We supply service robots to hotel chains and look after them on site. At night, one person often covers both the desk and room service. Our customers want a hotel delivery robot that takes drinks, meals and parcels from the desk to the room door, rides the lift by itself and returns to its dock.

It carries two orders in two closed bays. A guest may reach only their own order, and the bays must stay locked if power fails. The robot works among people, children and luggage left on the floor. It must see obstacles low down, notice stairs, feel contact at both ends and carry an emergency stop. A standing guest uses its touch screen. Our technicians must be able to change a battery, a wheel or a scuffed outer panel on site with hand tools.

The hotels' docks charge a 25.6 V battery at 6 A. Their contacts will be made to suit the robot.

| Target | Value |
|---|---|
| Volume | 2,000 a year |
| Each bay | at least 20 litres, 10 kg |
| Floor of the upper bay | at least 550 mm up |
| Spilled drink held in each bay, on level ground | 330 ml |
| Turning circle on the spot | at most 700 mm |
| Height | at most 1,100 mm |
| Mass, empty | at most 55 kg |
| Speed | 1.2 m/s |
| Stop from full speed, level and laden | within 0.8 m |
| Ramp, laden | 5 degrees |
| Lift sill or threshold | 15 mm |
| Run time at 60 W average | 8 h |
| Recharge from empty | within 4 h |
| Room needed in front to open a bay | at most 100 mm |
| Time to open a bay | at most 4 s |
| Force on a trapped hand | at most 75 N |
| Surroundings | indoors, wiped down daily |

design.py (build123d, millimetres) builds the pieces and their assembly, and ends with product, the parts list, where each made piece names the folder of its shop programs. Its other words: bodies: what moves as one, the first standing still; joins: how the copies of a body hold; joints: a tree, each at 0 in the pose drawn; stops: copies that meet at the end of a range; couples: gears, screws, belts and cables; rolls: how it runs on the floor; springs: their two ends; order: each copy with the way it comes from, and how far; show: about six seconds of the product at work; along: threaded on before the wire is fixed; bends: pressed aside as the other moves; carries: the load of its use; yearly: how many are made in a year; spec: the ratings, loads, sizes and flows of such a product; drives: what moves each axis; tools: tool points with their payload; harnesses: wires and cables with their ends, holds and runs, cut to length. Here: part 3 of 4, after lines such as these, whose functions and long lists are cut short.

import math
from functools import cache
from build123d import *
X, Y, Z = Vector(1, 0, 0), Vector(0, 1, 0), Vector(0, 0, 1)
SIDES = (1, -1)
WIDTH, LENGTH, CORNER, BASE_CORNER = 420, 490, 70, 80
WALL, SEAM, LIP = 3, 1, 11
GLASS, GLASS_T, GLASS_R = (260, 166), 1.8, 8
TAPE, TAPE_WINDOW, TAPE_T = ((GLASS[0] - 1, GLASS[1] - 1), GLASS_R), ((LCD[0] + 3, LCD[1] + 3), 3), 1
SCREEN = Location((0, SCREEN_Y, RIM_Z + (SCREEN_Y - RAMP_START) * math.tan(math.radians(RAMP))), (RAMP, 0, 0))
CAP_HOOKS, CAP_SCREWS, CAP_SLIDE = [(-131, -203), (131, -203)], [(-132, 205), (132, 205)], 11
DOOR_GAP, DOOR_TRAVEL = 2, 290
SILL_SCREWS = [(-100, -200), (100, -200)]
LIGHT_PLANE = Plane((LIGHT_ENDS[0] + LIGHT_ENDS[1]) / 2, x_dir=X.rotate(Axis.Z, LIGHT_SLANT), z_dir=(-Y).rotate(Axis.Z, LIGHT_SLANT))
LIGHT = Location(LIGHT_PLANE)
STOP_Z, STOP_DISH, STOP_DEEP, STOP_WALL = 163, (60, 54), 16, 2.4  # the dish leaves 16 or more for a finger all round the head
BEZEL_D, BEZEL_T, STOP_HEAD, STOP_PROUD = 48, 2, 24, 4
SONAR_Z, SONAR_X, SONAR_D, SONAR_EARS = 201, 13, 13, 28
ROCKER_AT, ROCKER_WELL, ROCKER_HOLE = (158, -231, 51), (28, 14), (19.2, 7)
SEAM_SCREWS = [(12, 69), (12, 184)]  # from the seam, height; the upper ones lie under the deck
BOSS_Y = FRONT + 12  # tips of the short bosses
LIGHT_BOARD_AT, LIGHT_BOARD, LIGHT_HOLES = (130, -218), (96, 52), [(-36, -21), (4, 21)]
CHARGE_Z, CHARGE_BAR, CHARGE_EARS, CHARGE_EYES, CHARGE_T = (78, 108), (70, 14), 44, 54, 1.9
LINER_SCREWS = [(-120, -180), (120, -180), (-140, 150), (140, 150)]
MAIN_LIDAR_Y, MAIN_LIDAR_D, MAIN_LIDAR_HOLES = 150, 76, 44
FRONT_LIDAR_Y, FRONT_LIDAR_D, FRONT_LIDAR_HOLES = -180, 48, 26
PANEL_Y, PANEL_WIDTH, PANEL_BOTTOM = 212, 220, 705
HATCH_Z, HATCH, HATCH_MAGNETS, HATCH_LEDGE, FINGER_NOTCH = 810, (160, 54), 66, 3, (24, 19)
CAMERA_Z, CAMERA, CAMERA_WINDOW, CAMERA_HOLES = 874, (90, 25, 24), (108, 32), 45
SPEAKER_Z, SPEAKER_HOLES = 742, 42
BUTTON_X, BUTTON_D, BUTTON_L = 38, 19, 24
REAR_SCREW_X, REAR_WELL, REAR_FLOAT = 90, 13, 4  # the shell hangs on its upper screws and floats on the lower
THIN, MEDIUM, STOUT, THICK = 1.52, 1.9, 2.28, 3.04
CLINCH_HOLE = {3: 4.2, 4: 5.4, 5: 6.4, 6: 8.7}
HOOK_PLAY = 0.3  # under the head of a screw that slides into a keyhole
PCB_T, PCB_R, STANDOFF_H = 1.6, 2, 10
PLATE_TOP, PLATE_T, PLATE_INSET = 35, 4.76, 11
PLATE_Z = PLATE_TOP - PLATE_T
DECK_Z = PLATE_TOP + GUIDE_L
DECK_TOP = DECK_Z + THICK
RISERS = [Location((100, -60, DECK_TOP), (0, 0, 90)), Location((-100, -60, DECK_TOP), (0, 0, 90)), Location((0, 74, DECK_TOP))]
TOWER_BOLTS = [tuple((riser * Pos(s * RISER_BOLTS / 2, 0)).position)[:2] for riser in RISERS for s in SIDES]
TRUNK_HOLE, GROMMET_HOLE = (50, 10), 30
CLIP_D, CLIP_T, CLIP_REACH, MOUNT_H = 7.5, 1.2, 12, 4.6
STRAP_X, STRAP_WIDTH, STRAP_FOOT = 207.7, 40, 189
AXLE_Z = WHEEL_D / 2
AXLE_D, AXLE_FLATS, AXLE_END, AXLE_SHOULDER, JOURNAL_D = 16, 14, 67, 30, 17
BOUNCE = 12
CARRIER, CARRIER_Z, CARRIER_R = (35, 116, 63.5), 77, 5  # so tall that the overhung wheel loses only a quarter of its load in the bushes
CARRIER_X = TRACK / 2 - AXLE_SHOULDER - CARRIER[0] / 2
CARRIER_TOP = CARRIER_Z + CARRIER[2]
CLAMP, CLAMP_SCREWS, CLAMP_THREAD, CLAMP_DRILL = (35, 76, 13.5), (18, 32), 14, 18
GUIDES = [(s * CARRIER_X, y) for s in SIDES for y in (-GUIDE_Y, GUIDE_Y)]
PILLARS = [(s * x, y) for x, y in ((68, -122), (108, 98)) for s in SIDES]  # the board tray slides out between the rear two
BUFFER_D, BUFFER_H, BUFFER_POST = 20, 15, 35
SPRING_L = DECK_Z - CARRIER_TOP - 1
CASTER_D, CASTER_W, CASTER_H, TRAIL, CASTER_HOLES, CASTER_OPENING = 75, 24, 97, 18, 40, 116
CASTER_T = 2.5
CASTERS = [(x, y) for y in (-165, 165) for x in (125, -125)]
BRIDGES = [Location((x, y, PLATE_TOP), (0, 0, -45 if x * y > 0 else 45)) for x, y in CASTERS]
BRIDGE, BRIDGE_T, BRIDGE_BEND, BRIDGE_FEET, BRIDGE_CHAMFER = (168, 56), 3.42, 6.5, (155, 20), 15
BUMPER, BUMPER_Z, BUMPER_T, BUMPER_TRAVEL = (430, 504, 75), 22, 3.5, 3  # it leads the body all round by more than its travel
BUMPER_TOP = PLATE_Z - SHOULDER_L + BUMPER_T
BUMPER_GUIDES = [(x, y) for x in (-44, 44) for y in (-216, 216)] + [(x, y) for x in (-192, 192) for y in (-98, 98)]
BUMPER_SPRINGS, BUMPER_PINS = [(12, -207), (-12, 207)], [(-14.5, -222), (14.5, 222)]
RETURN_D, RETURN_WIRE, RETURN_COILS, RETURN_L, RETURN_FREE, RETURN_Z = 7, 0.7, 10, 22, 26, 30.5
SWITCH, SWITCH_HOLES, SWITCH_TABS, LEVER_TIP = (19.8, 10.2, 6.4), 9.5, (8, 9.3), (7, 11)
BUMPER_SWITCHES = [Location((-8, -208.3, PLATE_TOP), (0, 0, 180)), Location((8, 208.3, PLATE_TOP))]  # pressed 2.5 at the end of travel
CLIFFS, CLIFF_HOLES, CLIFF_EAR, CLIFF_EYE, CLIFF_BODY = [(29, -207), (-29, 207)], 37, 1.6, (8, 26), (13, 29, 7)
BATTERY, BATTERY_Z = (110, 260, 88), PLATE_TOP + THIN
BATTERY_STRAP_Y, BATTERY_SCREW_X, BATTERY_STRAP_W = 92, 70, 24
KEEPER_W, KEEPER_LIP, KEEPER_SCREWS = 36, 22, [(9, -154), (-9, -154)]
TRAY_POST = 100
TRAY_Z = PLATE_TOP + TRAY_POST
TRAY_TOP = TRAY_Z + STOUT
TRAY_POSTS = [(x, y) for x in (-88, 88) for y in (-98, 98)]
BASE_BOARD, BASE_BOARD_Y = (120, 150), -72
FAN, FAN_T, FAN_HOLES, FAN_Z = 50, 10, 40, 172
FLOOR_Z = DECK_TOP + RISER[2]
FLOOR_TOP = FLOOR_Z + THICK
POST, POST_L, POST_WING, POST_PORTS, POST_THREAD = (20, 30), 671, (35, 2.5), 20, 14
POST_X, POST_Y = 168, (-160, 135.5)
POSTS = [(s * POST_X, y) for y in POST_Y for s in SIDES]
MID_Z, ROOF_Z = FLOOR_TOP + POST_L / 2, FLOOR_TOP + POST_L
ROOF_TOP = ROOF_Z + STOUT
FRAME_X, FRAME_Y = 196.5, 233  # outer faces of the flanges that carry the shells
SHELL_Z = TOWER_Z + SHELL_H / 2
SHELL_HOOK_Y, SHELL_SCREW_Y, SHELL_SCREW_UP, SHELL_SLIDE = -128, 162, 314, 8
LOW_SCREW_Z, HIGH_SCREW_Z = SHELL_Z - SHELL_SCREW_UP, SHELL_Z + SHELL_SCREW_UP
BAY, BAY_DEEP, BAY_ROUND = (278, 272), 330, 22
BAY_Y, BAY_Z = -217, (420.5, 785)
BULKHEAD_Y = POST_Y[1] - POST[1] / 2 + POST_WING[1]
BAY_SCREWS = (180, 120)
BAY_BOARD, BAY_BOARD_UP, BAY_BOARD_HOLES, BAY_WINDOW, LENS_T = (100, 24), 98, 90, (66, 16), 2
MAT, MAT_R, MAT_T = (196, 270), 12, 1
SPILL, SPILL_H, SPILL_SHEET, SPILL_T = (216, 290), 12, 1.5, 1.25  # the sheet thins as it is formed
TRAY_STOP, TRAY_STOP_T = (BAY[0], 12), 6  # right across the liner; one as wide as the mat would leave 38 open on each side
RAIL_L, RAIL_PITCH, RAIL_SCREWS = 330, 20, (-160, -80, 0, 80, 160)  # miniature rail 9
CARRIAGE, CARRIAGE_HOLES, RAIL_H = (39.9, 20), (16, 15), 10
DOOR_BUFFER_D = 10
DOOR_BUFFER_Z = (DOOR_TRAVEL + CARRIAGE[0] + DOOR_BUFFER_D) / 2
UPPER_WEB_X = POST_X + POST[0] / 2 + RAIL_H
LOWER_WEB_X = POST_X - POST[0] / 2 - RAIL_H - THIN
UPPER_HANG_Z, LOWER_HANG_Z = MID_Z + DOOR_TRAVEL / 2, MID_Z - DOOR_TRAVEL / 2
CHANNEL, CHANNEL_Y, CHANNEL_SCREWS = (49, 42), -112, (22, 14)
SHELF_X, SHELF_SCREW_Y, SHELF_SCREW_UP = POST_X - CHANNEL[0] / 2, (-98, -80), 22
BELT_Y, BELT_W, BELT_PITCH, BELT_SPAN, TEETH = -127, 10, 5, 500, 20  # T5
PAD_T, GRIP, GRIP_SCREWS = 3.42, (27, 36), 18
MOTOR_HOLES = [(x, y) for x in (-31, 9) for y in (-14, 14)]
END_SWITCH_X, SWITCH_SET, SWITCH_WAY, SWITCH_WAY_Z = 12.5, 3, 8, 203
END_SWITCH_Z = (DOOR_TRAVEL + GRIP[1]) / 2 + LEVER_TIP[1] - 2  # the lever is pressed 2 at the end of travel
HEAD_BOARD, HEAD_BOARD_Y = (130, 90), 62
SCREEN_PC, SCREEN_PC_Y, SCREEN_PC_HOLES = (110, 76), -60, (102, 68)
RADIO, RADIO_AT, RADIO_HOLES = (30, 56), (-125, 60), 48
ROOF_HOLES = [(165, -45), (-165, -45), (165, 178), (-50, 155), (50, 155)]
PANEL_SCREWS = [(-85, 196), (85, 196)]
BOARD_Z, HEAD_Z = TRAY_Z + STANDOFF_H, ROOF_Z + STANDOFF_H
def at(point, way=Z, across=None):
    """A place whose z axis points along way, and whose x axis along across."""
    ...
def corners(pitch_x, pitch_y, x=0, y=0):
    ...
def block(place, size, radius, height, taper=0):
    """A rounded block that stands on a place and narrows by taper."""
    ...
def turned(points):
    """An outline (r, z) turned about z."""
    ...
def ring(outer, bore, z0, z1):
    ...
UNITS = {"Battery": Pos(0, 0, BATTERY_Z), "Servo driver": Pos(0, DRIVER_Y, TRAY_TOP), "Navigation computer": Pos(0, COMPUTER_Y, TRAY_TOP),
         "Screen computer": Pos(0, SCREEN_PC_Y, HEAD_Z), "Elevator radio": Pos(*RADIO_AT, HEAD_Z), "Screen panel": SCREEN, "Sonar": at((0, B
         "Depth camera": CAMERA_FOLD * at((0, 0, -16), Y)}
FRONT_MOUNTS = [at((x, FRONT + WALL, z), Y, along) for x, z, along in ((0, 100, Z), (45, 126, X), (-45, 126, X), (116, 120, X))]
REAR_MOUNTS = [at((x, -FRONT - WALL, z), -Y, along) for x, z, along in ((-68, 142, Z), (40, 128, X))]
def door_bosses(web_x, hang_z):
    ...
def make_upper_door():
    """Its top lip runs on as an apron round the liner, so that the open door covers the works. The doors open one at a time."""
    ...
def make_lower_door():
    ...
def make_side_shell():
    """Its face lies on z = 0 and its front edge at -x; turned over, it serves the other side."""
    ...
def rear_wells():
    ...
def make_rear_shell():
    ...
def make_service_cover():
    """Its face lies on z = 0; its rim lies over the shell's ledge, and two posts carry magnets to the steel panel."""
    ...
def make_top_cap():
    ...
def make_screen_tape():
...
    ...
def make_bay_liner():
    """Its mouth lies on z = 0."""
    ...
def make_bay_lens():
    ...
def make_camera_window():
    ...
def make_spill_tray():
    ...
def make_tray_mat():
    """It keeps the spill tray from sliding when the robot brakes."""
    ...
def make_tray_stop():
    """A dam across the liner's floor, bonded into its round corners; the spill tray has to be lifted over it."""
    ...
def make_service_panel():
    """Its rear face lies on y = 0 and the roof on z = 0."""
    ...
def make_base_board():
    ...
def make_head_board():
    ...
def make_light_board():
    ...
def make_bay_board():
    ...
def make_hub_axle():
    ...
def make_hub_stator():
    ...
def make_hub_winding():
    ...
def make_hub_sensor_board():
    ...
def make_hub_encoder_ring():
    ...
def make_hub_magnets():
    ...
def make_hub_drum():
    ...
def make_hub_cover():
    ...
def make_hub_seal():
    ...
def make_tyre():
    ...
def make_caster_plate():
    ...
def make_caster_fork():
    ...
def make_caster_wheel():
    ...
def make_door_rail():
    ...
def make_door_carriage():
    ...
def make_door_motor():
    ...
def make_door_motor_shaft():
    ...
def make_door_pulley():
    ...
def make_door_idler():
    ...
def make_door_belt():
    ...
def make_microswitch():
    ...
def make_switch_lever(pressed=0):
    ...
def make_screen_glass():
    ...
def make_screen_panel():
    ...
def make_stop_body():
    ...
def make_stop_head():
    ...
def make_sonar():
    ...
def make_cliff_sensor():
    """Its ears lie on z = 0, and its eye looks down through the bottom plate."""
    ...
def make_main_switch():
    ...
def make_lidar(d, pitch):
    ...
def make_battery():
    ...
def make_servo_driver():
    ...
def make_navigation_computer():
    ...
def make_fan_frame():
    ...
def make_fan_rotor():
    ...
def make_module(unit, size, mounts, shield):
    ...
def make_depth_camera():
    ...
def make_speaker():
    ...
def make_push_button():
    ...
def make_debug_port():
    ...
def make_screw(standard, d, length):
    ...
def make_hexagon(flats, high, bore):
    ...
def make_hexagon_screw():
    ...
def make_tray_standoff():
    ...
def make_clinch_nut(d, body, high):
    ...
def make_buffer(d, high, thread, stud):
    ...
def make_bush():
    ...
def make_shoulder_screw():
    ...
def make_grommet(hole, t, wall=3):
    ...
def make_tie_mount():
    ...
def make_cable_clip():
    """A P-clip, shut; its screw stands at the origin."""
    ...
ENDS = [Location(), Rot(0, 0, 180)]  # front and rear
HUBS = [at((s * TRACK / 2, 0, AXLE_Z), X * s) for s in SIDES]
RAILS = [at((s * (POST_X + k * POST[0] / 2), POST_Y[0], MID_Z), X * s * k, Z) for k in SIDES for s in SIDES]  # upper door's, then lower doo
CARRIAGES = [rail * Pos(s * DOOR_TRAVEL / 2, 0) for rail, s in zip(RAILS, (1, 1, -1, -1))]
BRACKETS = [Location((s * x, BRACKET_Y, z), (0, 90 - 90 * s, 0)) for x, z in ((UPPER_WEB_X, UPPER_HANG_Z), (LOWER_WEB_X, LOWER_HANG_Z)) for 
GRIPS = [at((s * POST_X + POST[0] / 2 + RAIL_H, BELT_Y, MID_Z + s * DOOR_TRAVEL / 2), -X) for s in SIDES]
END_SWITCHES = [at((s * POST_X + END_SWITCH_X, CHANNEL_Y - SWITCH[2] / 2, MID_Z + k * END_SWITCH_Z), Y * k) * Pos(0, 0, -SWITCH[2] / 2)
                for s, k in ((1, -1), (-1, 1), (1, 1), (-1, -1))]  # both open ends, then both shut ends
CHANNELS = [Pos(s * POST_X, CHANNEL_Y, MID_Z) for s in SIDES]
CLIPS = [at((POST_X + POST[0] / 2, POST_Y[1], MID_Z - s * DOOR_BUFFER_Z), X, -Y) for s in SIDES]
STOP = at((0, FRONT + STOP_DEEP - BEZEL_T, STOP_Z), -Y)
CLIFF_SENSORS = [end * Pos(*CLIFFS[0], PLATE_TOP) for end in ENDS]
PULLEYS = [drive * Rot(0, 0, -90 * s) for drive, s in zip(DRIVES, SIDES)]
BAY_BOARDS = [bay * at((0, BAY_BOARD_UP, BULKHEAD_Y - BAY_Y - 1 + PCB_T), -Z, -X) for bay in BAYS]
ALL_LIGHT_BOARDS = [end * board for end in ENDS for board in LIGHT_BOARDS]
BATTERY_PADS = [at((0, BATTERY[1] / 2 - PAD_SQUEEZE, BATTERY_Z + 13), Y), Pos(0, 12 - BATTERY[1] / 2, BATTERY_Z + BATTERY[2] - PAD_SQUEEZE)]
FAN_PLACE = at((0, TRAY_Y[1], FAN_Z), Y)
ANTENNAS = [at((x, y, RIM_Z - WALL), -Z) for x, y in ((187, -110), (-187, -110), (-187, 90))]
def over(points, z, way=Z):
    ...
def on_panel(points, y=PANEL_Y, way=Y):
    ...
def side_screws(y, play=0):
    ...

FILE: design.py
SCREWS = {"Screw M3x4": ("ISO7380", 3, 4), "Screw M3x6": ("ISO7380", 3, 6), "Screw M3x8": ("ISO7380", 3, 8), "Screw M3x12": ("ISO7380", 3, 12),
          "Screw M3x14": ("ISO4762", 3, 14), "Screw M4x6": ("ISO7380", 4, 6), "Screw M4x8": ("ISO7380", 4, 8), "Screw M5x8": ("ISO7380", 5, 8),
          "Screw M5x12": ("ISO7380", 5, 12), "Screw M6x12": ("ISO7380", 6, 12), "Screw M6x25": ("ISO4762", 6, 25),
          "Screw M6x55": ("ISO4762", 6, 55), "Rail screw": ("ISO4762", 3, 8), "Switch screw": ("ISO4762", 2, 10),
          "Small tapping screw": ("TAPPING", 2.9, 9.5), "Tapping screw": ("TAPPING", 3.5, 9.5), "Long tapping screw": ("TAPPING", 3.5, 13),
          "Large tapping screw": ("TAPPING", 4.8, 13)}

# What each set of fasteners holds: its piece and its places
FIXINGS = {
    "carriages": ("Screw M3x4", [c * Pos(x, y, RAIL_H + THIN) for c in CARRIAGES for x, y in corners(*CARRIAGE_HOLES)]),
    "base board": ("Screw M3x6", over(BASE_BOARD_POSTS, BOARD_Z + PCB_T)),
    "roof boards": ("Screw M3x6", over(ROOF_POSTS, HEAD_Z + PCB_T)),
    "camera": ("Screw M3x6", CAMERA_SCREWS),
    "spring covers": ("Screw M3x6", over(COVER_SCREWS, PLATE_TOP + THIN)),
    "cliff sensors": ("Screw M3x6", over(CLIFF_SCREWS, PLATE_TOP + CLIFF_EAR)),
    "speaker": ("Screw M3x6", on_panel(corners(SPEAKER_HOLES, SPEAKER_HOLES, y=SPEAKER_Z), PANEL_Y + 0.8)),
    "units": ("Screw M3x8", over(UNIT_SCREWS, TRAY_TOP + 3)),
    "lidars": ("Screw M3x8", over(LIDAR_SCREWS, DECK_Z, -Z)),
    "belt clamps": ("Screw M3x12", [grip * at((s * GRIP_SCREWS / 2, 0, -THIN), -Z) for grip in GRIPS for s in SIDES]),
    "fan": ("Screw M3x14", [at(p, Y) * Pos(0, 0, FAN_T) for p in FAN_SCREWS]),
    "door motors": ("Screw M4x6", [drive * Pos(x, y) for drive in DRIVES for x, y in MOTOR_HOLES]),
    "shelves": ("Screw M4x6", [at((s * (SHELF_X - MEDIUM), y, z), -X * s) for y, z in SHELF_SCREWS for s in SIDES]),
    "shell straps": ("Screw M4x8", over(STRAP_SCREWS, DECK_Z - THICK, -Z)),
    "channel feet": ("Screw M4x8", over(CHANNEL_FEET, FLOOR_Z, -Z)),
    "channel heads": ("Screw M4x8", over(CHANNEL_FEET, ROOF_TOP)),
    "bulkhead": ("Screw M4x8", [at((x, POST_Y[1], z), (-x / abs(x), 0, 0)) for x, z in corners(2 * (POST_X - MEDIUM) - POST[0], 2 * DOOR_BUFFER_Z, y=MID_Z)]),
    "cable clips": ("Screw M4x8", [clip * Pos(0, 0, 2 * CLIP_T) for clip in CLIPS]),
    "service panel": ("Screw M4x8", over(PANEL_SCREWS, ROOF_Z - THIN, -Z)),
    "base shells": ("Screw M4x8", [end * head for end in ENDS for head in SEAM_HEADS]),
    "battery strap": ("Screw M4x8", over(BATTERY_SCREWS, BATTERY_Z + THIN)),
    "battery keeper": ("Screw M4x8", over(KEEPER_SCREWS, PLATE_TOP + THICK)),
    "slot liner": ("Screw M4x8", over(LINER_SCREWS, DECK_TOP + WALL)),
    "rear shell": ("Screw M4x8", [ENDS[1] * well * at((0, 0, -WALL), -Z) for well in rear_wells()]),
    "casters": ("Screw M5x8", over(CASTER_SCREWS, CASTER_H - CASTER_T, -Z)),
    "bridges": ("Screw M4x8", over(BRIDGE_SCREWS, PLATE_TOP + BRIDGE_T)),
    "board tray": ("Screw M4x8", over(TRAY_POSTS, TRAY_TOP)),
    "post feet": ("Screw M5x12", over(POST_SCREWS, FLOOR_Z, -Z)),
    "post heads": ("Screw M5x12", over(POST_SCREWS, ROOF_TOP)),
    "idlers": ("Hexagon screw", [idler * Pos(0, 0, BELT_OUT + 6) for idler in IDLERS]),
    "guide posts": ("Screw M6x12", over(GUIDES + PILLARS, PLATE_Z, -Z)),
    "deck": ("Screw M6x12", over(GUIDES + PILLARS, DECK_TOP)),
    "buffer posts": ("Screw M6x12", over(BUFFERS, DECK_TOP)),
    "axle clamps": ("Screw M6x25", over(AXLE_SCREWS, AXLE_Z - AXLE_FLATS / 2 - CLAMP[2], -Z)),
    "tower": ("Screw M6x55", over(TOWER_BOLTS, FLOOR_TOP)),
    "rails": ("Rail screw", [rail * Pos(x, 0, 3) for rail in RAILS for x in RAIL_SCREWS]),
    "bumper switches": ("Switch screw", switch_screws(BUMPER_SWITCHES)),
    "end switches": ("Switch screw", [at((x, CHANNEL_Y - SWITCH[2], z), -Y) for s in SIDES for x, z in corners(SWITCH_HOLES, 2 * END_SWITCH_Z, s * POST_X + END_SWITCH_X, MID_Z)]),
    "light boards": ("Small tapping screw", [board * at((x, y, 0), -Z) for board in ALL_LIGHT_BOARDS for x, y in LIGHT_HOLES]),
    "sonar": ("Small tapping screw", [at((s * SONAR_EARS, BOSS_Y + PCB_T, SONAR_Z), Y) for s in SIDES]),
    "charging bars": ("Small tapping screw", [at((s * CHARGE_EARS, -BOSS_Y - CHARGE_T, z), -Y) for z in CHARGE_Z for s in SIDES]),
    "bay boards": ("Small tapping screw", [board * at((s * BAY_BOARD_HOLES / 2, 0, 0), -Z) for board in BAY_BOARDS for s in SIDES]),
    "sill": ("Large tapping screw", over(SILL_SCREWS, FLOOR_Z, -Z)),
    "doors": ("Large tapping screw", [tip * Pos(0, 0, THIN) for tip in door_bosses(UPPER_WEB_X, UPPER_HANG_Z) + door_bosses(LOWER_WEB_X, LOWER_HANG_Z)]),
    "side shells": ("Long tapping screw", side_screws(SHELL_SCREW_Y)),
    "side hooks": ("Long tapping screw", side_screws(SHELL_HOOK_Y, HOOK_PLAY)),
    "cap hooks": ("Large tapping screw", over(CAP_HOOKS, ROOF_Z - HOOK_PLAY, -Z)),
    "cap": ("Large tapping screw", over(CAP_SCREWS, ROOF_Z, -Z)),
    "liners": ("Tapping screw", [at((x, BULKHEAD_Y + MEDIUM, z), Y) for bay in BAY_Z for x, z in corners(*BAY_SCREWS, y=bay)]),
    "tray nuts": ("Clinch nut M3", over(UNIT_SCREWS, TRAY_Z, -Z)),
    "fan nuts": ("Clinch nut M3", [at((x, y - STOUT, z), -Y) for x, y, z in FAN_SCREWS]),
    "speaker nuts": ("Clinch nut M3", on_panel(corners(SPEAKER_HOLES, SPEAKER_HOLES, y=SPEAKER_Z), PANEL_Y - THIN, -Y)),
    "seam nuts": ("Clinch nut M4", [at((s * (STRAP_X - THICK), k * y, z), -X * s) for s in SIDES for k in SIDES for y, z in SEAM_SCREWS]),
    "strap nuts": ("Clinch nut M4", over(STRAP_SCREWS, DECK_TOP)),
    "deck nuts": ("Clinch nut M4", over(LINER_SCREWS, DECK_Z, -Z)),
    "floor nuts": ("Clinch nut M4", on_panel([(s * REAR_SCREW_X, LOW_SCREW_Z) for s in SIDES], FRAME_Y - THICK, -Y)),
    "channel nuts": ("Clinch nut M4", [place for s, feet in zip(SIDES, (CHANNEL_FEET[:2], CHANNEL_FEET[2:])) for place in over(feet, FLOOR_TOP + THIN)
                                       + over(feet, ROOF_Z - THIN, -Z) + [at((s * (SHELF_X + THIN), y, z), X * s) for y, z in SHELF_SCREWS]]),
    "roof nuts": ("Clinch nut M4", over(PANEL_SCREWS, ROOF_TOP)),
    "panel nuts": ("Clinch nut M4", on_panel([(s * REAR_SCREW_X, HIGH_SCREW_Z) for s in SIDES], PANEL_Y - THIN, -Y)),
    "caster nuts": ("Clinch nut M5", over(CASTER_SCREWS, CASTER_H + BRIDGE_T)),
    "idler nuts": ("Clinch nut M5", [idler * at((0, 0, -THIN - THICK), -Z) for idler in IDLERS]),
    "buffer nuts": ("Clinch nut M6", over(BUFFERS, PLATE_Z, -Z)),
    "tower nuts": ("Clinch nut M6", over(TOWER_BOLTS, DECK_Z, -Z)),
    "tray standoffs": ("Board standoff", over(BASE_BOARD_POSTS, TRAY_Z)),
    "roof standoffs": ("Board standoff", over(ROOF_POSTS, ROOF_Z)),
}


def each(piece, places):
    return [place * piece for place in places]


def fixings(name, piece=None):
    return each(piece or make_screw(*SCREWS[name]), [place for kind, places in FIXINGS.values() if kind == name for place in places])


if __name__ == "__main__":
    assembly = Compound(children=[
        Location((0, 0, PLATE_Z)) * make_bottom_plate(),  # Bottom plate-1
        *each(make_caster_bridge(), BRIDGES),  # Caster bridge
        *each(make_caster_plate(), [bridge * Pos(0, 0, CASTER_H - PLATE_TOP) for bridge in BRIDGES]),  # Caster plate
        *each(make_caster_fork(), [place * ENDS[1] for place in over(CASTERS, CASTER_H)]),  # Caster fork
        *each(make_caster_wheel(), [at((x, y - TRAIL, CASTER_D / 2), X) for x, y in CASTERS]),  # Caster wheel
        *each(make_guide_post(), over(GUIDES + PILLARS, PLATE_TOP)),  # Guide post
        *each(make_wheel_carrier(), over(BUFFERS, CARRIER_Z, -Z)),  # Wheel carrier
        *each(make_bush(), [at((x, y, z), way) for x, y in GUIDES for z, way in ((CARRIER_TOP, Z), (CARRIER_Z, -Z))]),  # Bush
        *each(make_axle_clamp(), over(BUFFERS, AXLE_Z - AXLE_FLATS / 2, -Z)),  # Axle clamp
        *each(make_wheel_spring(), over(GUIDES, DECK_Z - SPRING_L)),  # Wheel spring
        *each(make_buffer(BUFFER_D, BUFFER_H, 6, 10), over(BUFFERS, PLATE_TOP) + over(BUFFERS, DECK_Z - BUFFER_POST, -Z)),  # Wheel buffer
        *each(make_hexagon(10, BUFFER_POST, 6), over(BUFFERS, DECK_Z - BUFFER_POST)),  # Buffer post
        *each(make_hub_axle(), HUBS),  # Hub axle
        *each(make_hub_stator(), HUBS),  # Hub stator
        *each(make_hub_winding(), HUBS),  # Hub winding
        *each(make_hub_sensor_board(), HUBS),  # Hub sensor board
        *each(make_hub_encoder_ring(), HUBS),  # Hub encoder ring
        *each(make_hub_magnets(), HUBS),  # Hub magnets
        *each(make_hub_drum(), HUBS),  # Hub drum
        *each(make_hub_cover(), HUBS),  # Hub cover
        *each(make_hub_seal(), HUBS),  # Hub seal
        *each(ring(22.8, JOURNAL_D, 0, 10), [hub * Pos(0, 0, z) for hub in HUBS for z in (-20, 9)]),  # Hub bearing inner ring
        *each(ring(35, 23, 0, 10), [hub * Pos(0, 0, z) for hub in HUBS for z in (-20, 9)]),  # Hub bearing outer ring
        *each(make_tyre(), HUBS),  # Tyre
        Location() * make_bumper(),  # Bumper-1
        *each(make_shoulder_screw(), over(BUMPER_GUIDES, PLATE_Z, -Z)),  # Shoulder screw
        *each(make_bumper_spring(), [at((x, y - RETURN_L / 2, RETURN_Z), Y) for x, y in BUMPER_SPRINGS]),  # Bumper spring
        *each(make_spring_cover(), over(BUMPER_SPRINGS, PLATE_TOP)),  # Spring cover
        *each(make_cliff_sensor(), CLIFF_SENSORS),  # Cliff sensor
        *each(make_microswitch(), BUMPER_SWITCHES + END_SWITCHES),  # Microswitch
        *each(make_switch_lever(), BUMPER_SWITCHES + END_SWITCHES[:2]),  # Switch lever
        *each(make_switch_lever(2), END_SWITCHES[2:]),  # Pressed switch lever
        Location((0, 0, PLATE_TOP)) * make_battery_tray(),  # Battery tray-1
        UNITS["Battery"] * make_battery(),  # Battery-1
        *each(make_battery_pad(), BATTERY_PADS),  # Battery pad
        Location((0, BATTERY_STRAP_Y, BATTERY_Z)) * make_battery_strap(),  # Battery strap-1
        Location((0, 0, PLATE_TOP)) * make_battery_keeper(),  # Battery keeper-1
        *each(make_tray_standoff(), over(TRAY_POSTS, PLATE_TOP)),  # Tray standoff
        Location((0, 0, TRAY_Z)) * make_board_tray(),  # Board tray-1
        Location((0, BASE_BOARD_Y, BOARD_Z)) * make_base_board(),  # Base board-1
        UNITS["Servo driver"] * make_servo_driver(),  # Servo driver-1
        UNITS["Navigation computer"] * make_navigation_computer(),  # Navigation computer-1

        FAN_PLACE * make_fan_frame(),  # Fan frame-1
        FAN_PLACE * make_fan_rotor(),  # Fan rotor-1
        Location((0, 0, DECK_Z)) * make_deck(),  # Deck-1
        *each(make_shell_strap(), [end * Pos(STRAP_X, 0, DECK_Z) for end in ENDS]),  # Shell strap
        Location((0, MAIN_LIDAR_Y, DECK_TOP)) * make_lidar(MAIN_LIDAR_D, MAIN_LIDAR_HOLES),  # Main lidar-1
        Location((0, FRONT_LIDAR_Y, DECK_TOP)) * make_lidar(FRONT_LIDAR_D, FRONT_LIDAR_HOLES),  # Front lidar-1
        Location() * make_slot_liner(),  # Slot liner-1
        *each(make_riser(), RISERS),  # Riser
        *each(make_grommet(GROMMET_HOLE, THICK), [Pos(*TRUNK_HOLE, z) for z in (DECK_Z, FLOOR_Z)]),  # Deck grommet
        ENDS[0] * make_front_base_shell(),  # Front base shell-1
        ENDS[1] * make_rear_base_shell(),  # Rear base shell-1
        *each(make_diffuser(), [end * side * LIGHT for end in ENDS for side in LIGHT_SIDES]),  # Diffuser
        *each(make_light_board(), ALL_LIGHT_BOARDS),  # Light board
        *each(make_tie_mount(), FRONT_MOUNTS + REAR_MOUNTS),  # Tie mount
        STOP * Pos(0, 0, -BEZEL_T) * make_stop_bezel(),  # Stop bezel-1
        STOP * make_stop_body(),  # Stop button body-1
        STOP * make_stop_head(),  # Stop button head-1
        STOP * Pos(0, 0, -BEZEL_T - STOP_WALL) * ring(22, 16, -4, 0),  # Stop button nut-1
        UNITS["Sonar"] * make_sonar(),  # Sonar-1
        at(ROCKER_AT, -Y) * make_main_switch(),  # Main switch-1
        *each(make_charging_bar(), [at((0, -BOSS_Y, z), Y) for z in CHARGE_Z]),  # Charging bar
        Location((0, 0, FLOOR_Z)) * make_floor_plate(),  # Floor plate-1
        Location() * make_sill(),  # Sill-1
        *each(make_tower_post(), over(POSTS, MID_Z)),  # Tower post
        Location((0, 0, ROOF_Z)) * make_roof_plate(),  # Roof plate-1
        *each(make_grommet(GROMMET_HOLE, STOUT), over(ROOF_HOLES, ROOF_Z)),  # Roof grommet
        *each(make_cable_clip(), CLIPS),  # Cable clip
        *each(make_door_rail(), RAILS),  # Door rail
        *each(make_door_carriage(), CARRIAGES),  # Door carriage
        *each(make_buffer(DOOR_BUFFER_D, 8, 4, 8), [rail * Pos(s * DOOR_BUFFER_Z, 0) for rail in RAILS for s in SIDES]),  # Door buffer
        *each(make_drive_channel(), CHANNELS),  # Drive channel
        *each(make_grommet(SWITCH_WAY, THIN, 1.5), [c * at((END_SWITCH_X, THIN, s * SWITCH_WAY_Z), -Y) for c in CHANNELS for s in SIDES]),  # Channel grommet
        *each(make_door_motor(), [drive * Pos(0, 0, -THIN) for drive in DRIVES]),  # Door motor
        *each(make_door_motor_shaft(), [pulley * Pos(0, 0, -THIN) for pulley in PULLEYS]),  # Door motor shaft
        *each(make_door_pulley(), [pulley * Pos(0, 0, BELT_OUT) for pulley in PULLEYS]),  # Door pulley
        *each(turned([(0, -2), (1, -2), (1, 0), (2, 0), (2, -7.4), (1.3, -8), (0, -8)]), [pulley * at((11, 0, BELT_OUT - 10.5), X) for pulley in PULLEYS]),  # Set screw
        *each(make_door_belt(), [drive * Pos(0, 0, BELT_OUT) for drive in DRIVES]),  # Door belt
        *each(make_idler_pin(), IDLERS),  # Idler pin
        *each(make_door_idler(), [idler * Pos(0, 0, BELT_OUT) for idler in IDLERS]),  # Door idler
        *each(ring(10.6, 8, -5, 5), [idler * Pos(0, 0, BELT_OUT) for idler in IDLERS]),  # Idler bearing inner ring
        *each(ring(16, 11, -5, 5), [idler * Pos(0, 0, BELT_OUT) for idler in IDLERS]),  # Idler bearing outer ring
        *each(ring(10, 5.3, 0, 1), [idler * Pos(0, 0, BELT_OUT + 5) for idler in IDLERS]),  # Washer M5
        *each(make_idler_plate(), [idler * Pos(0, 0, -THIN - THICK) for idler in IDLERS]),  # Idler plate
        *each(make_nut_plate(), [c * at((END_SWITCH_X, THIN, s * END_SWITCH_Z), Y) for c in CHANNELS for s in SIDES]),  # Nut plate
        *each(make_door_bracket(), BRACKETS),  # Door bracket
        *each(make_belt_pad(), GRIPS),  # Belt pad
        *each(make_belt_clamp(), [grip * at((0, 0, PAD_T), -Z) for grip in GRIPS]),  # Belt clamp
        Location() * make_upper_door(),  # Upper door-1
        Location() * make_lower_door(),  # Lower door-1
        SHELVES[0] * make_lower_shelf(),  # Lower shelf-1
        SHELVES[1] * make_middle_plate(),  # Middle plate-1
        *each(make_bay_liner(), BAYS),  # Bay liner
        *each(make_bay_lens(), [bay * Pos(0, BAY_BOARD_UP, BAY_DEEP) for bay in BAYS]),  # Bay lens
        *each(make_bay_board(), BAY_BOARDS),  # Bay board
        *each(make_tray_mat(), [shelf * Pos(0, BAY_DEEP / 2, WALL) for shelf in SHELVES]),  # Tray mat
        *each(make_tray_stop(), TRAY_STOPS),  # Tray stop
        *each(make_spill_tray(), [shelf * at((0, BAY_DEEP / 2, WALL + MAT_T + SPILL_H), -Z) for shelf in SHELVES]),  # Spill tray
        Location((0, BULKHEAD_Y, MID_Z)) * make_bulkhead(),  # Bulkhead-1
        *each(make_side_shell(), [at((s * WIDTH / 2, 0, SHELL_Z), X * s) for s in SIDES]),  # Side shell
        Location((0, HEAD_BOARD_Y, HEAD_Z)) * make_head_board(),  # Head board-1
        UNITS["Screen computer"] * make_module("Screen computer", SCREEN_PC, corners(*SCREEN_PC_HOLES), (88, 56, 9)),  # Screen computer-1
        UNITS["Elevator radio"] * make_module("Elevator radio", RADIO, [(0, s * RADIO_HOLES / 2) for s in SIDES], (24, 36, 5)),  # Elevator radio-1
        Location() * make_top_cap(),  # Top cap-1
        SCREEN * Pos(0, 0, -GLASS_T - TAPE_T) * make_screen_tape(),  # Screen tape-1
        SCREEN * make_screen_glass(),  # Screen glass-1
        SCREEN * make_screen_panel(),  # Screen panel-1
        *each(block(Location(), (16, 70), 2, 1), ANTENNAS),  # Antenna
        Location((0, PANEL_Y, ROOF_Z)) * make_service_panel(),  # Service panel-1
        UNITS["Depth camera"] * make_depth_camera(),  # Depth camera-1
        at((0, PANEL_Y, SPEAKER_Z), Y, -X) * make_speaker(),  # Speaker-1
        *each(make_push_button(), on_panel([(s * BUTTON_X, HATCH_Z) for s in SIDES])),  # Push button
        at((0, PANEL_Y, HATCH_Z), Y) * make_debug_port(),  # Debug port-1
        *each(make_hexagon(22, 3, BUTTON_D), on_panel([(k * BUTTON_X, HATCH_Z) for k in (1, -1, 0)], PANEL_Y - THIN, -Y)),  # Panel nut
        ENDS[1] * make_rear_shell(),  # Rear shell-1
        at((0, LENGTH / 2, CAMERA_Z), -Y) * make_camera_window(),  # Camera window-1
        at((0, LENGTH / 2, HATCH_Z), Y, -X) * make_service_cover(),  # Service cover-1
        *each(turned([(0, 0), (4, 0), (4, 3), (0, 3)]), on_panel([(s * HATCH_MAGNETS, HATCH_Z) for s in SIDES])),  # Magnet
        *fixings("Screw M3x4"),  # Screw M3x4
        *fixings("Screw M3x6"),  # Screw M3x6
        *fixings("Screw M3x8"),  # Screw M3x8
        *fixings("Screw M3x12"),  # Screw M3x12
        *fixings("Screw M3x14"),  # Screw M3x14
        *fixings("Screw M4x6"),  # Screw M4x6
        *fixings("Screw M4x8"),  # Screw M4x8
        *fixings("Screw M5x8"),  # Screw M5x8
        *fixings("Screw M5x12"),  # Screw M5x12
        *fixings("Screw M6x12"),  # Screw M6x12
        *fixings("Screw M6x25"),  # Screw M6x25
        *fixings("Screw M6x55"),  # Screw M6x55
        *fixings("Hexagon screw", make_hexagon_screw()),  # Hexagon screw
        *fixings("Rail screw"),  # Rail screw
        *fixings("Switch screw"),  # Switch screw
        *fixings("Small tapping screw"),  # Small tapping screw
        *fixings("Tapping screw"),  # Tapping screw
        *fixings("Long tapping screw"),  # Long tapping screw
        *fixings("Large tapping screw"),  # Large tapping screw
        *fixings("Clinch nut M3", make_clinch_nut(3, 6.3, 1.5)),  # Clinch nut M3
        *fixings("Clinch nut M4", make_clinch_nut(4, 7.9, 2)),  # Clinch nut M4
        *fixings("Clinch nut M5", make_clinch_nut(5, 8.7, 2)),  # Clinch nut M5
        *fixings("Clinch nut M6", make_clinch_nut(6, 11, 4)),  # Clinch nut M6
        *fixings("Board standoff", ring(CLINCH_HOLE[3], 3, 0, STANDOFF_H)),  # Board standoff
    ])


# ---------------------------------------------------------------- the product

def copies(name, *numbers):
    return [f"{name}-{k}" for k in numbers]


def first(name, count):
    return copies(name, *range(1, count + 1))


def fixed(use, share=1, of=1):
    """The copies of one set of fasteners, or one share of them."""
    name, places = FIXINGS[use]
    before = sum(len(p) for kind, p in list(FIXINGS.values())[:list(FIXINGS).index(use)] if kind == name)
    count = len(places) // of
    return copies(name, *range(before + (share - 1) * count + 1, before + share * count + 1))


def threads(d, points, z0, z1, male=False, pitch=None):
    pitch = pitch or {3: 0.5, 4: 0.7, 5: 0.8, 6: 1}[d]
    return [{"male": male, "d": d, "pitch": pitch, "from": [x, y, z0], "to": [x, y, z1]} for x, y in points]


def bought(name, material, finish, grams, **more):
    return {"bought": name, "material": material, "finish": finish, "grams": grams, **more}


def put(names, way=None, travel=40, **more):
    step = {"put": [names] if isinstance(names, str) else names, **more}
    return step if way is None else {**step, "from": list(way), "travel": travel}


def group(name, *steps):
    return {"group": name, "steps": list(steps)}


WHITE, STEEL, ALUMINIUM, AXIS = "#f1efea plastic", "steel DC01", "aluminium 5052-H32", [(0, 0)]
STRONG_STEEL = "structural steel S355"
MADE = [
    ("ABS", WHITE, ["Top cap", "Upper door", "Lower door", "Side shell", "Rear shell", "Service cover", "Sill", "Front base shell", "Rear base shell", "Bay liner"]),
    ("ABS", "black plastic", ["Slot liner", "Bumper"]),
    ("PC", "#d6e8ff translucent plastic", ["Diffuser"]),
    ("PC", "#8a5a4c plastic", ["Stop bezel"]),
    ("PP", "grey plastic", ["Spill tray"]),
    ("acrylic", "clear", ["Bay lens", "Camera window"]),
    ("foam", "black foam", ["Screen tape", "Battery pad"]),
    ("rubber", "grey rubber", ["Tray mat", "Tray stop"]),
    ("mild steel S235", "black paint", ["Bottom plate", "Riser"]),
    (STRONG_STEEL, "zinc steel", ["Caster bridge", "Door bracket"]),
    (STEEL, "zinc steel", ["Shell strap", "Battery tray", "Battery strap", "Battery keeper", "Drive channel", "Idler plate", "Nut plate",
                           "Service panel", "Spring cover"]),
    (ALUMINIUM, "aluminium", ["Deck", "Board tray", "Lower shelf", "Bulkhead", "Belt pad"]),
    (ALUMINIUM, "black paint", ["Floor plate"]),
    (ALUMINIUM, "white paint", ["Middle plate", "Roof plate"]),
    ("aluminium 6061-T6", "aluminium", ["Wheel carrier", "Axle clamp", "Belt clamp"]),
    ("aluminium 6063-T6", "black anodised aluminium", ["Tower post"]),
    ("stainless steel 303", "stainless steel", ["Guide post", "Idler pin"]),
    ("spring steel", "spring steel", ["Wheel spring", "Bumper spring"]),
    ("brass C260", "nickel", ["Charging bar"]),
    ("FR4", "green", ["Base board", "Head board"]),
    ("FR4", "white", ["Light board", "Bay board"]),
]
HUB = "hub servo motor 6.5 inch, 24 V 175 W, 3.5 N m rated, 10 N m peak, with Hall sensors and 1024-line encoder"
CASTER = "swivel caster 75 x 24 polyurethane, ball races, plate 52 x 52 with four 5.5 holes, 40 kg"
RAIL = "profile rail and carriage miniature 9, long, 329 long, 2.55 kN"
DOOR_MOTOR = "worm gear motor 24 V 60 rpm, 1 N m at 0.8 A, 58 x 40, shaft 8 mm, with Hall encoder"
MICROSWITCH = "snap-action limit microswitch with short leaf lever, trips at 1 of 3.4 mm, case 20 x 10 x 6.4, 3 A 30 V DC, solder tabs"
STOP_BUTTON = "emergency stop button 16 mm, 24 mm head, twist release, 2 NC, one-piece body"
TOUCHSCREEN = "touchscreen 10.1 inch 1280 x 800 with cover glass, USB-C, 5 V 4 W"
IDLER = "timing idler pulley T5, 20 teeth, 10 mm belt, with two 688 bearings, bore 8"
COOLING_FAN = "axial fan 50 x 50 x 10, 12 V 1.2 W, M3 holes"
PIECES = {
    **{name: {"folder": name.lower().replace(" ", "_"), "material": material, "finish": finish} for material, finish, names in MADE for name in names},
    # Machine screws and set screws come with a thread-locking patch, which is not drawn
    **{name: {"bought": f"{standard} {'' if standard == 'TAPPING' else 'M'}{d}x{length}"} for name, (standard, d, length) in SCREWS.items()},
    **{f"Clinch nut M{d}": {"bought": f"CLINCH M{d}"} for d in CLINCH_HOLE},
    "Board standoff": {"bought": f"STANDOFF M3x{STANDOFF_H}"},
    "Set screw": {"bought": "ISO4026 M4x8"},
    "Washer M5": {"bought": "ISO7089 M5"},
    "Hexagon screw": {"bought": "ISO4017 M5x30"},
    "Magnet": {"bought": "MAGNET 8x3"},
    "Idler bearing inner ring": bought(IDLER, "bearing steel", "steel", 2.8),
    "Idler bearing outer ring": bought(IDLER, "bearing steel", "steel", 5.4),
    "Hub axle": bought(HUB, "steel", "steel", 125),
    "Hub stator": bought(HUB, "electrical steel", "dark grey steel", 660),
    "Hub winding": bought(HUB, "copper", "copper", 440),
    "Hub sensor board": bought(HUB, "FR4", "green", 8),
    "Hub encoder ring": bought(HUB, "ferrite", "black ferrite", 25),
    "Hub magnets": bought(HUB, "neodymium", "nickel", 155),
    "Hub drum": bought(HUB, "steel", "steel", 780),
    "Hub cover": bought(HUB, "aluminium", "aluminium", 130),
    "Hub seal": bought(HUB, "rubber NBR", "black rubber", 6),
    "Hub bearing inner ring": bought(HUB, "bearing steel", "steel", 13),
    "Hub bearing outer ring": bought(HUB, "bearing steel", "steel", 26),
    "Tyre": bought(HUB, "rubber", "black rubber", 470),
    "Caster plate": bought(CASTER, "steel", "zinc steel", 105),
    "Caster fork": bought(CASTER, "steel", "zinc steel", 130),
    "Caster wheel": bought(CASTER, "polyurethane", "dark grey plastic", 85),
    "Bush": bought("flanged plain bush 12 x 14 x 12, flange 20, plastic", "filled pa6 with solid lubricant", "dark grey plastic", 0.94),
    "Wheel buffer": bought("rubber buffer with stud 20 x 15, M6 x 10", "rubber", "black rubber", 11, threads=threads(6, AXIS, 0, -10, True)),
    "Door buffer": bought("rubber buffer with stud 10 x 8, M4 x 8", "rubber", "black rubber", 2, threads=threads(4, AXIS, 0, -8, True)),
    "Buffer post": bought("hexagon standoff M6 x 35, tapped through, 10 across flats", "brass", "brass", 19, threads=threads(6, AXIS, 0, BUFFER_POST)),
    "Tray standoff": bought("hexagon standoff M4 x 100, male-female, 7 across flats", "steel", "zinc steel", 33,
                            threads=threads(4, AXIS, 0, -6, True) + threads(4, AXIS, TRAY_POST, TRAY_POST - 12)),
    "Shoulder screw": bought("shoulder screw 5 x 4, M4, 12.9", "alloy steel 12.9", "blackened steel", 3, threads=threads(4, AXIS, 0, -6, True)),
    "Deck grommet": bought("push-in rubber grommet, hole 30, bore 24, for 3 mm sheet", "rubber", "black rubber", 4, flexible=True),
    "Roof grommet": bought("push-in rubber grommet, hole 30, bore 24, for 2.3 mm sheet", "rubber", "black rubber", 3.5, flexible=True),
    "Channel grommet": bought("push-in rubber grommet, hole 8, bore 5, for 1.5 mm sheet", "rubber", "black rubber", 0.2, flexible=True),
    "Tie mount": bought("self-adhesive base for a cable tie, 19 square, one bridge", "pa6", "white plastic", 0.7),
    "Cable clip": bought("P-clip for a 7.5 mm bundle, nylon, M4", "pa6", "black plastic", 0.6, flexible=True),
    "Door rail": bought(RAIL, "bearing steel", "ground steel", 127),
    "Door carriage": bought(RAIL, "bearing steel", "ground steel", 26, threads=threads(3, corners(*CARRIAGE_HOLES), RAIL_H, RAIL_H - 3)),
    "Door motor": bought(DOOR_MOTOR, "zinc alloy", "zinc alloy", 400, threads=threads(4, MOTOR_HOLES, 0, -6)),
    "Door motor shaft": bought(DOOR_MOTOR, "steel", "steel", 19),
    "Door pulley": bought("flanged toothed belt pulley 20 T5 10, hub 23, bore 8 H7, one M4 set screw hole", "aluminium 6061", "aluminium", 34,
                          threads=[{"male": False, "d": 4, "pitch": 0.7, "from": [4, 0, -10.5], "to": [11.5, 0, -10.5]}]),
    "Door idler": bought(IDLER, "aluminium 6061", "aluminium", 22),
    "Door belt": bought("timing belt T5, 10 wide, endless, 1100 long, 220 teeth", "rubber", "black rubber", 26, flexible=True),
    "Microswitch": bought(MICROSWITCH, "pbt", "black plastic", 1.6),
    "Switch lever": bought(MICROSWITCH, "stainless spring steel 301", "stainless steel", 0.14, flexible=True),
    "Pressed switch lever": bought(MICROSWITCH, "stainless spring steel 301", "stainless steel", 0.14, flexible=True),
    "Stop button body": bought(STOP_BUTTON, "pa6", "black plastic", 10, threads=threads(16, AXIS, -9.5, -0.5, True, 1)),
    "Stop button head": bought(STOP_BUTTON, "pa6", "#8c1c1c plastic", 6),
    "Stop button nut": bought(STOP_BUTTON, "pa6", "grey plastic", 1.5, threads=threads(16, AXIS, -4, 0, False, 1)),
    "Main switch": bought("slim snap-in rocker switch 23 x 10, 6 A 30 V DC", "pa6", "black plastic", 3),
    "Sonar": bought("ultrasonic range module, two 12.6 mm transducers, 5 V 15 mA", "FR4", "black plastic", 10),
    "Cliff sensor": bought("infrared distance sensor 20 to 150 mm, analogue, two ears, 5 V 12 mA", "ABS", "black plastic", 4),
    "Main lidar": bought("2D lidar 25 m, class 1, UART, 5 V 2 W", "PC", "black plastic", 190, threads=threads(3, corners(MAIN_LIDAR_HOLES, MAIN_LIDAR_HOLES), 0, 7)),
    "Front lidar": bought("2D lidar 12 m, class 1, UART, 5 V 1 W", "PC", "black plastic", 55, threads=threads(3, corners(FRONT_LIDAR_HOLES, FRONT_LIDAR_HOLES), 0, 7)),
    "Battery": bought("LiFePO4 battery pack 25.6 V 20 Ah with 30 A protection board (BMS), thermistor and coulomb counter on isolated CAN, XT60", "ABS", "blue plastic", 4200),
    "Servo driver": bought("two-channel hub servo driver 24 V, 2 x 15 A (30 A peak), CAN, with quick-stop input", "aluminium", "black paint", 330),
    "Navigation computer": bought("navigation computer with IMU, CAN and Ethernet, finned case, 12 V 15 W", "aluminium", "dark grey paint", 380),
    "Fan frame": bought(COOLING_FAN, "pbt", "black plastic", 12),
    "Fan rotor": bought(COOLING_FAN, "pbt", "dark grey plastic", 8),
    "Screen computer": bought("Android screen computer with Wi-Fi, 4G and audio amplifier, 12 V 10 W", "FR4", "#1f4f8a plastic", 120),
    "Elevator radio": bought("LoRa elevator radio module, UART, 3.3 V 0.4 W", "FR4", "#1f4f8a plastic", 12),
    "Antenna": bought("self-adhesive antenna 70 x 16 with coax lead and U.FL plug", "FR4", "black plastic", 3),
    "Screen glass": bought(TOUCHSCREEN, "glass", "black paint", 62),
    "Screen panel": bought(TOUCHSCREEN, "glass", "#8fd3f8 paint", 390),
    "Depth camera": bought("depth camera 90 x 25, view 87 x 58 degrees, USB-C, 5 V 2.5 W", "aluminium", "dark grey paint", 75, threads=threads(3, [(s * CAMERA_HOLES / 2, 0) for s in SIDES], 0, 6)),
    "Speaker": bought("voice loudspeaker 2 inch, square frame, holes 42, 4 ohm 5 W", "zinc steel", "black paint", 106),
    "Push button": bought("short stainless button for a 19 mm hole, momentary, 1 NO, tabs 2.8, 2 A", "stainless steel 304", "stainless steel", 25, threads=threads(BUTTON_D, AXIS, 0, -16, True, 1)),
    "Debug port": bought("USB-C panel feed-through 19 mm", "pa6", "black plastic", 14, threads=threads(BUTTON_D, AXIS, 0, -16, True, 1)),
    "Panel nut": bought("panel nut M19 x 1, 22 across flats", "nickel brass", "nickel", 4, threads=threads(BUTTON_D, AXIS, 0, 3, False, 1)),
}

WHEELS = [(1, "left", 1), (2, "right", -1)]  # number, name, side
DOORS = [(1, "upper", 1), (2, "lower", -1)]
HUB_FIXED = ["Hub axle", "Hub stator", "Hub winding", "Hub sensor board"]
HUB_TURNING = ["Hub drum", "Hub cover", "Hub magnets", "Hub encoder ring", "Hub seal", "Tyre"]


def pair(name, k):
    return copies(name, 2 * k - 1, 2 * k)


def stator(k):
    return [f"{name}-{k}" for name in HUB_FIXED] + pair("Hub bearing inner ring", k)


def rotor(k):
    return [f"{name}-{k}" for name in HUB_TURNING] + pair("Hub bearing outer ring", k)


def joint(name, kind, on, point, axis, **more):
    return {"name": name, "type": kind, "on": on, "moves": name, "at": list(point), "axis": list(axis), **more}


BODIES = {"frame": [], "bumper": ["Bumper-1"], "stop button": ["Stop button head-1"], "fan": ["Fan rotor-1"], "service cover": ["Service cover-1", *first("Magnet", 2)]}
JOINTS = [joint("bumper", "slide", "frame", (0, 0, BUMPER_TOP), Y, range=[-BUMPER_TRAVEL, BUMPER_TRAVEL]),
          joint("stop button", "slide", "frame", STOP.position, Y, range=[0, 4]),  # it also latches, and turns to let go
          joint("fan", "hinge", "frame", FAN_PLACE.position, Y),
          joint("service cover", "slide", "frame", (0, LENGTH / 2, HATCH_Z), Y, range=[0, 40], loose=True, holds_by=["Magnet-1", "Service panel-1"])]
STOPS = [{"joint": "bumper", "at": s * BUMPER_TRAVEL, "between": ["Bumper-1", "Shoulder screw-1"]} for s in SIDES]
SPRINGS = [{"copy": f"Bumper spring-{k}", "from": ["frame", [x, y - RETURN_L / 2, RETURN_Z]], "to": ["bumper", [x, y + RETURN_L / 2, RETURN_Z]], "window": True}
           for k, (x, y) in enumerate(BUMPER_SPRINGS, 1)]
MOTORS, COUPLES = [], []
for k, name, side in WHEELS:
    sprung, wheel = f"{name} suspension", f"{name} wheel"
    BODIES[sprung] = [f"Wheel carrier-{k}", f"Axle clamp-{k}", *pair("Bush", 2 * k - 1), *pair("Bush", 2 * k), *fixed("axle clamps", k, 2), *stator(k)]
    BODIES[wheel] = rotor(k)
    # A wheel drops below 0 only over a dip, or with casters up on a sill
    JOINTS += [joint(sprung, "slide", "frame", (side * CARRIER_X, 0, AXLE_Z), Z, range=[-BOUNCE, BOUNCE]),
               joint(wheel, "hinge", sprung, HUBS[k - 1].position, X)]
    STOPS += [{"joint": sprung, "at": -BOUNCE, "between": [f"Axle clamp-{k}", f"Wheel buffer-{k}"]},
              {"joint": sprung, "at": BOUNCE, "between": [f"Wheel carrier-{k}", f"Wheel buffer-{k + 2}"]}]
    SPRINGS += [{"copy": spring, "from": [sprung, [x, y, DECK_Z - SPRING_L]], "to": ["frame", [x, y, DECK_Z]]}
                for spring, (x, y) in zip(pair("Wheel spring", k), GUIDES[2 * k - 2:])]
    MOTORS += [{"joint": wheel, "by": [f"Hub stator-{k}", f"Hub magnets-{k}"], "rated": 3.5, "peak": 10, "speed": 834}]
for k, (x, y) in enumerate(CASTERS, 1):
    BODIES[f"swivel {k}"], BODIES[f"caster {k}"] = [f"Caster fork-{k}"], [f"Caster wheel-{k}"]
    JOINTS += [joint(f"swivel {k}", "hinge", "frame", (x, y, CASTER_H - 12), Z), joint(f"caster {k}", "hinge", f"swivel {k}", (x, y - TRAIL, CASTER_D / 2), X)]
for k, name, side in DOORS:
    slide, pulley, idler = f"{name} door", f"{name} pulley", f"{name} idler"
    shut, wide_open = pair("Door buffer", 2 * k - 1)[::side]
    BODIES[slide] = [f"{slide.capitalize()}-1", *pair("Door bracket", k), *pair("Door carriage", k), f"Belt pad-{k}", f"Belt clamp-{k}",
                     *fixed("doors", k, 2), *fixed("carriages", k, 2), *fixed("belt clamps", k, 2)]
    BODIES[pulley] = [f"Door motor shaft-{k}", f"Door pulley-{k}", f"Set screw-{k}"]
    BODIES[idler] = [f"Door idler-{k}", f"Idler bearing outer ring-{k}"]
    JOINTS += [joint(slide, "slide", "frame", (0, POST_Y[0], MID_Z + side * DOOR_TRAVEL / 2), -Z * side, range=[0, DOOR_TRAVEL]),
               joint(pulley, "hinge", "frame", (side * POST_X, BELT_Y, MID_Z + BELT_SPAN / 2), Y),
               joint(idler, "hinge", "frame", (side * POST_X, BELT_Y, MID_Z - BELT_SPAN / 2), Y)]
    STOPS += [{"joint": slide, "at": end, "between": [f"Door carriage-{2 * k - 1}", buffer]} for end, buffer in ((0, shut), (DOOR_TRAVEL, wide_open))]
    # The pulley drives the door, 100 a turn, through the clamp on the belt's straight run; the couple is written from the door's side
    COUPLES += [{"follows": pulley, "drive": slide, "ratio": side * 360 / (TEETH * BELT_PITCH), "between": [f"Door pulley-{k}", f"Belt clamp-{k}"], "belt": f"Door belt-{k}"},
                {"follows": idler, "drive": pulley, "between": [f"Door idler-{k}", f"Door pulley-{k}"], "belt": f"Door belt-{k}"}]
    # The controller reads the motor's current at a shunt and reverses at 40 N; the bridge limits it to 55 N; the self-locking worm stands as the brake
    MOTORS += [{"joint": slide, "by": [f"Door motor-{k}", f"Door motor shaft-{k}"], "rated": 40, "peak": 55, "speed": 100, "brake": True}]

# Clinch nuts and standoffs are drawn at their holes' size; pressed in, they make the sheet flow into a knurled undercut
PRESSED_IN = {"Board tray-1": fixed("tray nuts") + fixed("fan nuts") + fixed("tray standoffs"), "Deck-1": fixed("deck nuts") + fixed("strap nuts") + fixed("tower nuts"),
              "Floor plate-1": fixed("floor nuts"), "Roof plate-1": fixed("roof nuts") + fixed("roof standoffs"),
              "Service panel-1": fixed("panel nuts") + fixed("speaker nuts"), "Bottom plate-1": fixed("buffer nuts"),
              **{f"Caster bridge-{k}": fixed("caster nuts", k, 4) for k in (1, 2, 3, 4)}}
for k in (1, 2):
    PRESSED_IN |= {f"Shell strap-{k}": fixed("seam nuts", k, 2), f"Drive channel-{k}": fixed("channel nuts", k, 2),
                   f"Wheel carrier-{k}": pair("Bush", 2 * k - 1) + pair("Bush", 2 * k), f"Idler plate-{k}": fixed("idler nuts", k, 2)}
# Mats, tray stops, pads, tape, antennas and tie mounts are glued by their own adhesive backing
JOINS = [
    *[[part, host, "press"] for host, parts in PRESSED_IN.items() for part in parts],
    *[[lens, shell, "glue"] for k, shell in ((1, "Front base shell-1"), (2, "Rear base shell-1")) for lens in pair("Diffuser", k)],
    *[[f"{a}-{k}", f"{b}-{k}", how] for a, b, how in (("Bay lens", "Bay liner", "glue"), ("Tray mat", "Bay liner", "glue"), ("Tray stop", "Bay liner", "glue"),
                                                      ("Spill tray", "Tray mat", "rests")) for k in (1, 2)],
    ["Battery pad-1", "Battery tray-1", "glue"], ["Battery pad-2", "Battery keeper-1", "glue"],
    *[[magnet, "Service cover-1", "glue"] for magnet in first("Magnet", 2)],
    *[[part, "Top cap-1", "glue"] for part in ["Screen tape-1", *first("Antenna", 3)]],
    *[[f"Tie mount-{k}", f"{'Front' if k < 5 else 'Rear'} base shell-1", "glue"] for k in range(1, 7)],
    ["Screen glass-1", "Screen tape-1", "glue"], ["Camera window-1", "Rear shell-1", "glue"], ["Main switch-1", "Front base shell-1", "snap"],
]


def caster_steps(k):
    parts, screws = [f"Caster {part}-{k}" for part in ("plate", "fork", "wheel")], fixed("casters", k, 4)
    return [group(f"caster {k}", put(f"Caster bridge-{k}"), put(fixed("caster nuts", k, 4), Z), put(parts, -Z, 70), put(screws[1:], -Z, 95),
                  put(screws[0], -Z, 95, aside=dict.fromkeys(parts[1:], [0, 2 * TRAIL, 0]))),  # the fork is swung half round for this one
            put(f"@caster {k}", Z, 60)]


def wheel_steps(k):
    return [group(f"wheel module {k}", put(f"Wheel carrier-{k}"), put(copies("Bush", 4 * k - 3, 4 * k - 1), Z), put(copies("Bush", 4 * k - 2, 4 * k), -Z),
                  put(stator(k) + rotor(k), -Z, 110), put(f"Axle clamp-{k}", -Z, 90), put(fixed("axle clamps", k, 2), -Z, 100)),
            put(f"@wheel module {k}", Z, 220)]


def drive_group(k):
    """The pulley stays loose on its shaft, so that the door can be slid by hand until the liners are in."""
    switches = [f"Microswitch-{k + 2}", f"Switch lever-{k + 2}", f"Microswitch-{k + 4}", f"Pressed switch lever-{k}"]
    return group(f"door drive {k}", put(f"Drive channel-{k}"),
                 put(fixed("channel nuts", 4 * k - 3, 8), Z, 10), put(fixed("channel nuts", 4 * k - 2, 8), -Z, 10), put(fixed("channel nuts", 2 * k, 4), X * SIDES[k - 1], 10),
                 put(pair("Channel grommet", k), -Y), put(pair("Nut plate", k), Y, 50), put(switches[:2], -Y), put(switches[2:], -Y), put(fixed("end switches", k, 2), -Y),
                 put([f"Door motor-{k}", f"Door motor shaft-{k}"], Y, 70), put(fixed("door motors", k, 2), -Y), put(f"Door pulley-{k}", -Y),
                 group(f"idler plate {k}", put(f"Idler plate-{k}"), put(fixed("idler nuts", k, 2), Y)), put(f"@idler plate {k}", Y, 50),
                 put(f"Idler pin-{k}", -Y), put([f"Door idler-{k}", f"Idler bearing outer ring-{k}", f"Idler bearing inner ring-{k}"], -Y),
                 put(f"Washer M5-{k}", -Y), put(fixed("idlers", k, 2), -Y),
                 put(f"Door belt-{k}", in_place="wound"))  # the endless belt is rolled on over the slackened idler, which is then drawn down


def bay_group(k):
    return group(f"bay {k}", put(f"Bay liner-{k}"), put(f"Bay lens-{k}", Y), put(f"Bay board-{k}", Y), put(fixed("bay boards", k, 2), Y),
                 put([f"Tray mat-{k}", f"Tray stop-{k}"], -Y, BAY_DEEP), put(f"Spill tray-{k}", path=[[0, 0, 2 * TRAY_STOP_T], [0, -BAY_DEEP, 0]]))


def post_steps(k):
    steps = [put(f"Tower post-{k}")]
    for n, way in ((k, X * SIDES[k - 1]), (k + 2, -X * SIDES[k - 1])):
        steps += [put([f"Door rail-{n}", f"Door carriage-{n}"], way), put(fixed("rails", n, 4), way, aside={f"Door carriage-{n}": [0, 0, -25 if n == k else 25]}),
                  put(pair("Door buffer", n), way)]
    return [group(f"front post {k}", *steps), put(f"@front post {k}", Z, 700)]


def door_steps(k, name, side):
    """The lower door's carriages are screwed on from within the empty bay, through its open sides."""
    ways = [[[40 * s, 0, 0]] if side > 0 else [[-40 * s, 0, 0], [0, 160, 0], [160 * s, 0, 0]] for s in SIDES]
    return [group(f"{name} door", put(f"{name.capitalize()} door-1"), put(pair("Door bracket", k), Y), put(fixed("doors", k, 2), Y, 90)),
            put(f"@{name} door", -Y, 150), put(fixed("carriages", 2 * k - 1, 4), path=ways[0]), put(fixed("carriages", 2 * k, 4), path=ways[1]),
            put(f"Belt pad-{k}", path=[[0, 0, -40 * side], [30, 0, 0]]), put(f"Belt clamp-{k}", path=[[-5, 0, 0], [0, 0, -40 * side]]), put(fixed("belt clamps", k, 2), X)]


def side_steps(k, side):
    """The shell hooks on at the front; its two screws lie behind the rear shell."""
    return [group(f"side {k}", put(f"Side shell-{k}"), put(fixed("side hooks", k, 2), -X * side)),
            put(f"@side {k}", path=[[0, SHELL_SLIDE, 0], [40 * side, 0, 0]]), put(fixed("side shells", k, 2), path=[[-70 * side, 0, 0], [0, 0, 15], [0, 100, 0]])]


def light_steps(k, way):
    inward = LIGHT_PLANE.z_dir * -30
    return [*[put(lens, path=[[s * way.Y * inward.X, way.Y * inward.Y, 0], [0, 240 * way.Y, 0]]) for lens, s in zip(pair("Diffuser", k), SIDES)],
            put(pair("Light board", k), way, 230), put(fixed("light boards", k, 2), way, 230)]


SCREEN_UP = SCREEN.z_axis.direction
ORDER = [
    put("Bottom plate-1"), put(fixed("buffer nuts"), -Z), put(first("Wheel buffer", 2), Z),
    *[step for k in (1, 2, 3, 4) for step in caster_steps(k)], put(fixed("bridges"), Z, 70),
    *[put([f"Microswitch-{k}", f"Switch lever-{k}"], Z, 60) for k in (1, 2)], put(fixed("bumper switches"), Z, 60),
    # The guide posts are tightened only once the carriers have aligned them
    put(first("Guide post", 8), Z, 60), put(fixed("guide posts"), -Z, 50), put(first("Tray standoff", 4), Z, 180),
    put(first("Spring cover", 2) + first("Cliff sensor", 2), Z), put(fixed("spring covers") + fixed("cliff sensors"), Z),
    put(first("Bumper spring", 2), -Z), put("Bumper-1", -Z, 50), put(first("Shoulder screw", len(BUMPER_GUIDES)), -Z),
    *wheel_steps(1), *wheel_steps(2), put(first("Wheel spring", 4), Z, 100),
    group("battery tray", put("Battery tray-1"), put("Battery pad-1", Z)), put("@battery tray", Z, 180), put("Battery strap-1", Z, 180), put(fixed("battery strap"), Z, 180),
    put("Battery-1", path=[[0, -55, 0], [0, 0, 8], [0, -330, 0]]),
    group("keeper", put("Battery keeper-1"), put("Battery pad-2", -Z, 100)), put("@keeper", Z, 180), put(fixed("battery keeper"), Z, 180),
    group("board tray", put("Board tray-1"), put(fixed("tray nuts") + fixed("tray standoffs"), -Z), put(fixed("fan nuts"), -Y),
          put(["Base board-1", "Servo driver-1", "Navigation computer-1"], Z, 70), put(fixed("base board") + fixed("units"), Z, 70),
          put(["Fan frame-1", "Fan rotor-1"], Y), put(fixed("fan"), Y)),
    put("@board tray", Z, 80), put(fixed("board tray"), Z, 80),
    group("deck", put("Deck-1"), put(fixed("deck nuts") + fixed("tower nuts"), -Z), put(fixed("strap nuts"), Z), put("Deck grommet-1", Z),
          put(["Main lidar-1", "Front lidar-1"], Z), put(fixed("lidars"), -Z),
          *[step for k, s in enumerate(SIDES, 1) for step in (group(f"strap {k}", put(f"Shell strap-{k}"), put(fixed("seam nuts", k, 2), -X * s)), put(f"@strap {k}", -Z))],
          put(fixed("shell straps"), -Z, 150), put(first("Buffer post", 2), -Z), put(fixed("buffer posts"), Z, 60), put(copies("Wheel buffer", 3, 4), -Z, 100)),
    put("@deck", Z, 160), put(fixed("deck"), Z, 60), put("Slot liner-1", Z, 50), put(fixed("slot liner"), Z, 60), put(first("Riser", 3), Z, 50),

    group("tower", put("Floor plate-1"), put(fixed("floor nuts"), -Y), put("Deck grommet-2", Z), put("Sill-1", Z), put(fixed("sill"), -Z),
          *post_steps(1), *post_steps(2),
          # Shelves and bulkhead are screwed to their uprights on the bench, so nothing has to slide between fixed posts
          group("shelves", drive_group(1), put("@door drive 1"), put(["Lower shelf-1", "Middle plate-1"], -X), put(fixed("shelves")[::2], -X),
                drive_group(2), put("@door drive 2", -X), put(fixed("shelves")[1::2], X)),
          put("@shelves", Z, 700), put(fixed("channel feet"), -Z),
          group("rear wall", put("Bulkhead-1"), put("Tower post-3", X), put("Tower post-4", -X), put(fixed("bulkhead", 1, 2), -X), put(fixed("bulkhead", 2, 2), X),
                put(first("Cable clip", 2), X), put(fixed("cable clips"), X)),
          put("@rear wall", path=[[0, 25, 0], [0, 0, 700]]), put(fixed("post feet"), -Z),
          group("roof", put("Roof plate-1"), put(fixed("roof nuts"), Z), put(fixed("roof standoffs"), -Z, 60), put(first("Roof grommet", len(ROOF_HOLES)), Z),
                put(["Head board-1", "Screen computer-1", "Elevator radio-1"], Z), put(fixed("roof boards"), Z)),
          put("@roof", Z, 50), put(fixed("post heads") + fixed("channel heads"), Z)),
    put("@tower", Z), put(fixed("tower"), path=[[0, 0, 100], [0, -400, 0]]),
    *door_steps(*DOORS[1]),
    bay_group(1), put("@bay 1", -Y, 400, aside=dict.fromkeys(BODIES["lower door"], [0, 0, DOOR_TRAVEL])),
    bay_group(2), put("@bay 2", -Y, 400), put(fixed("liners"), Y, 140),
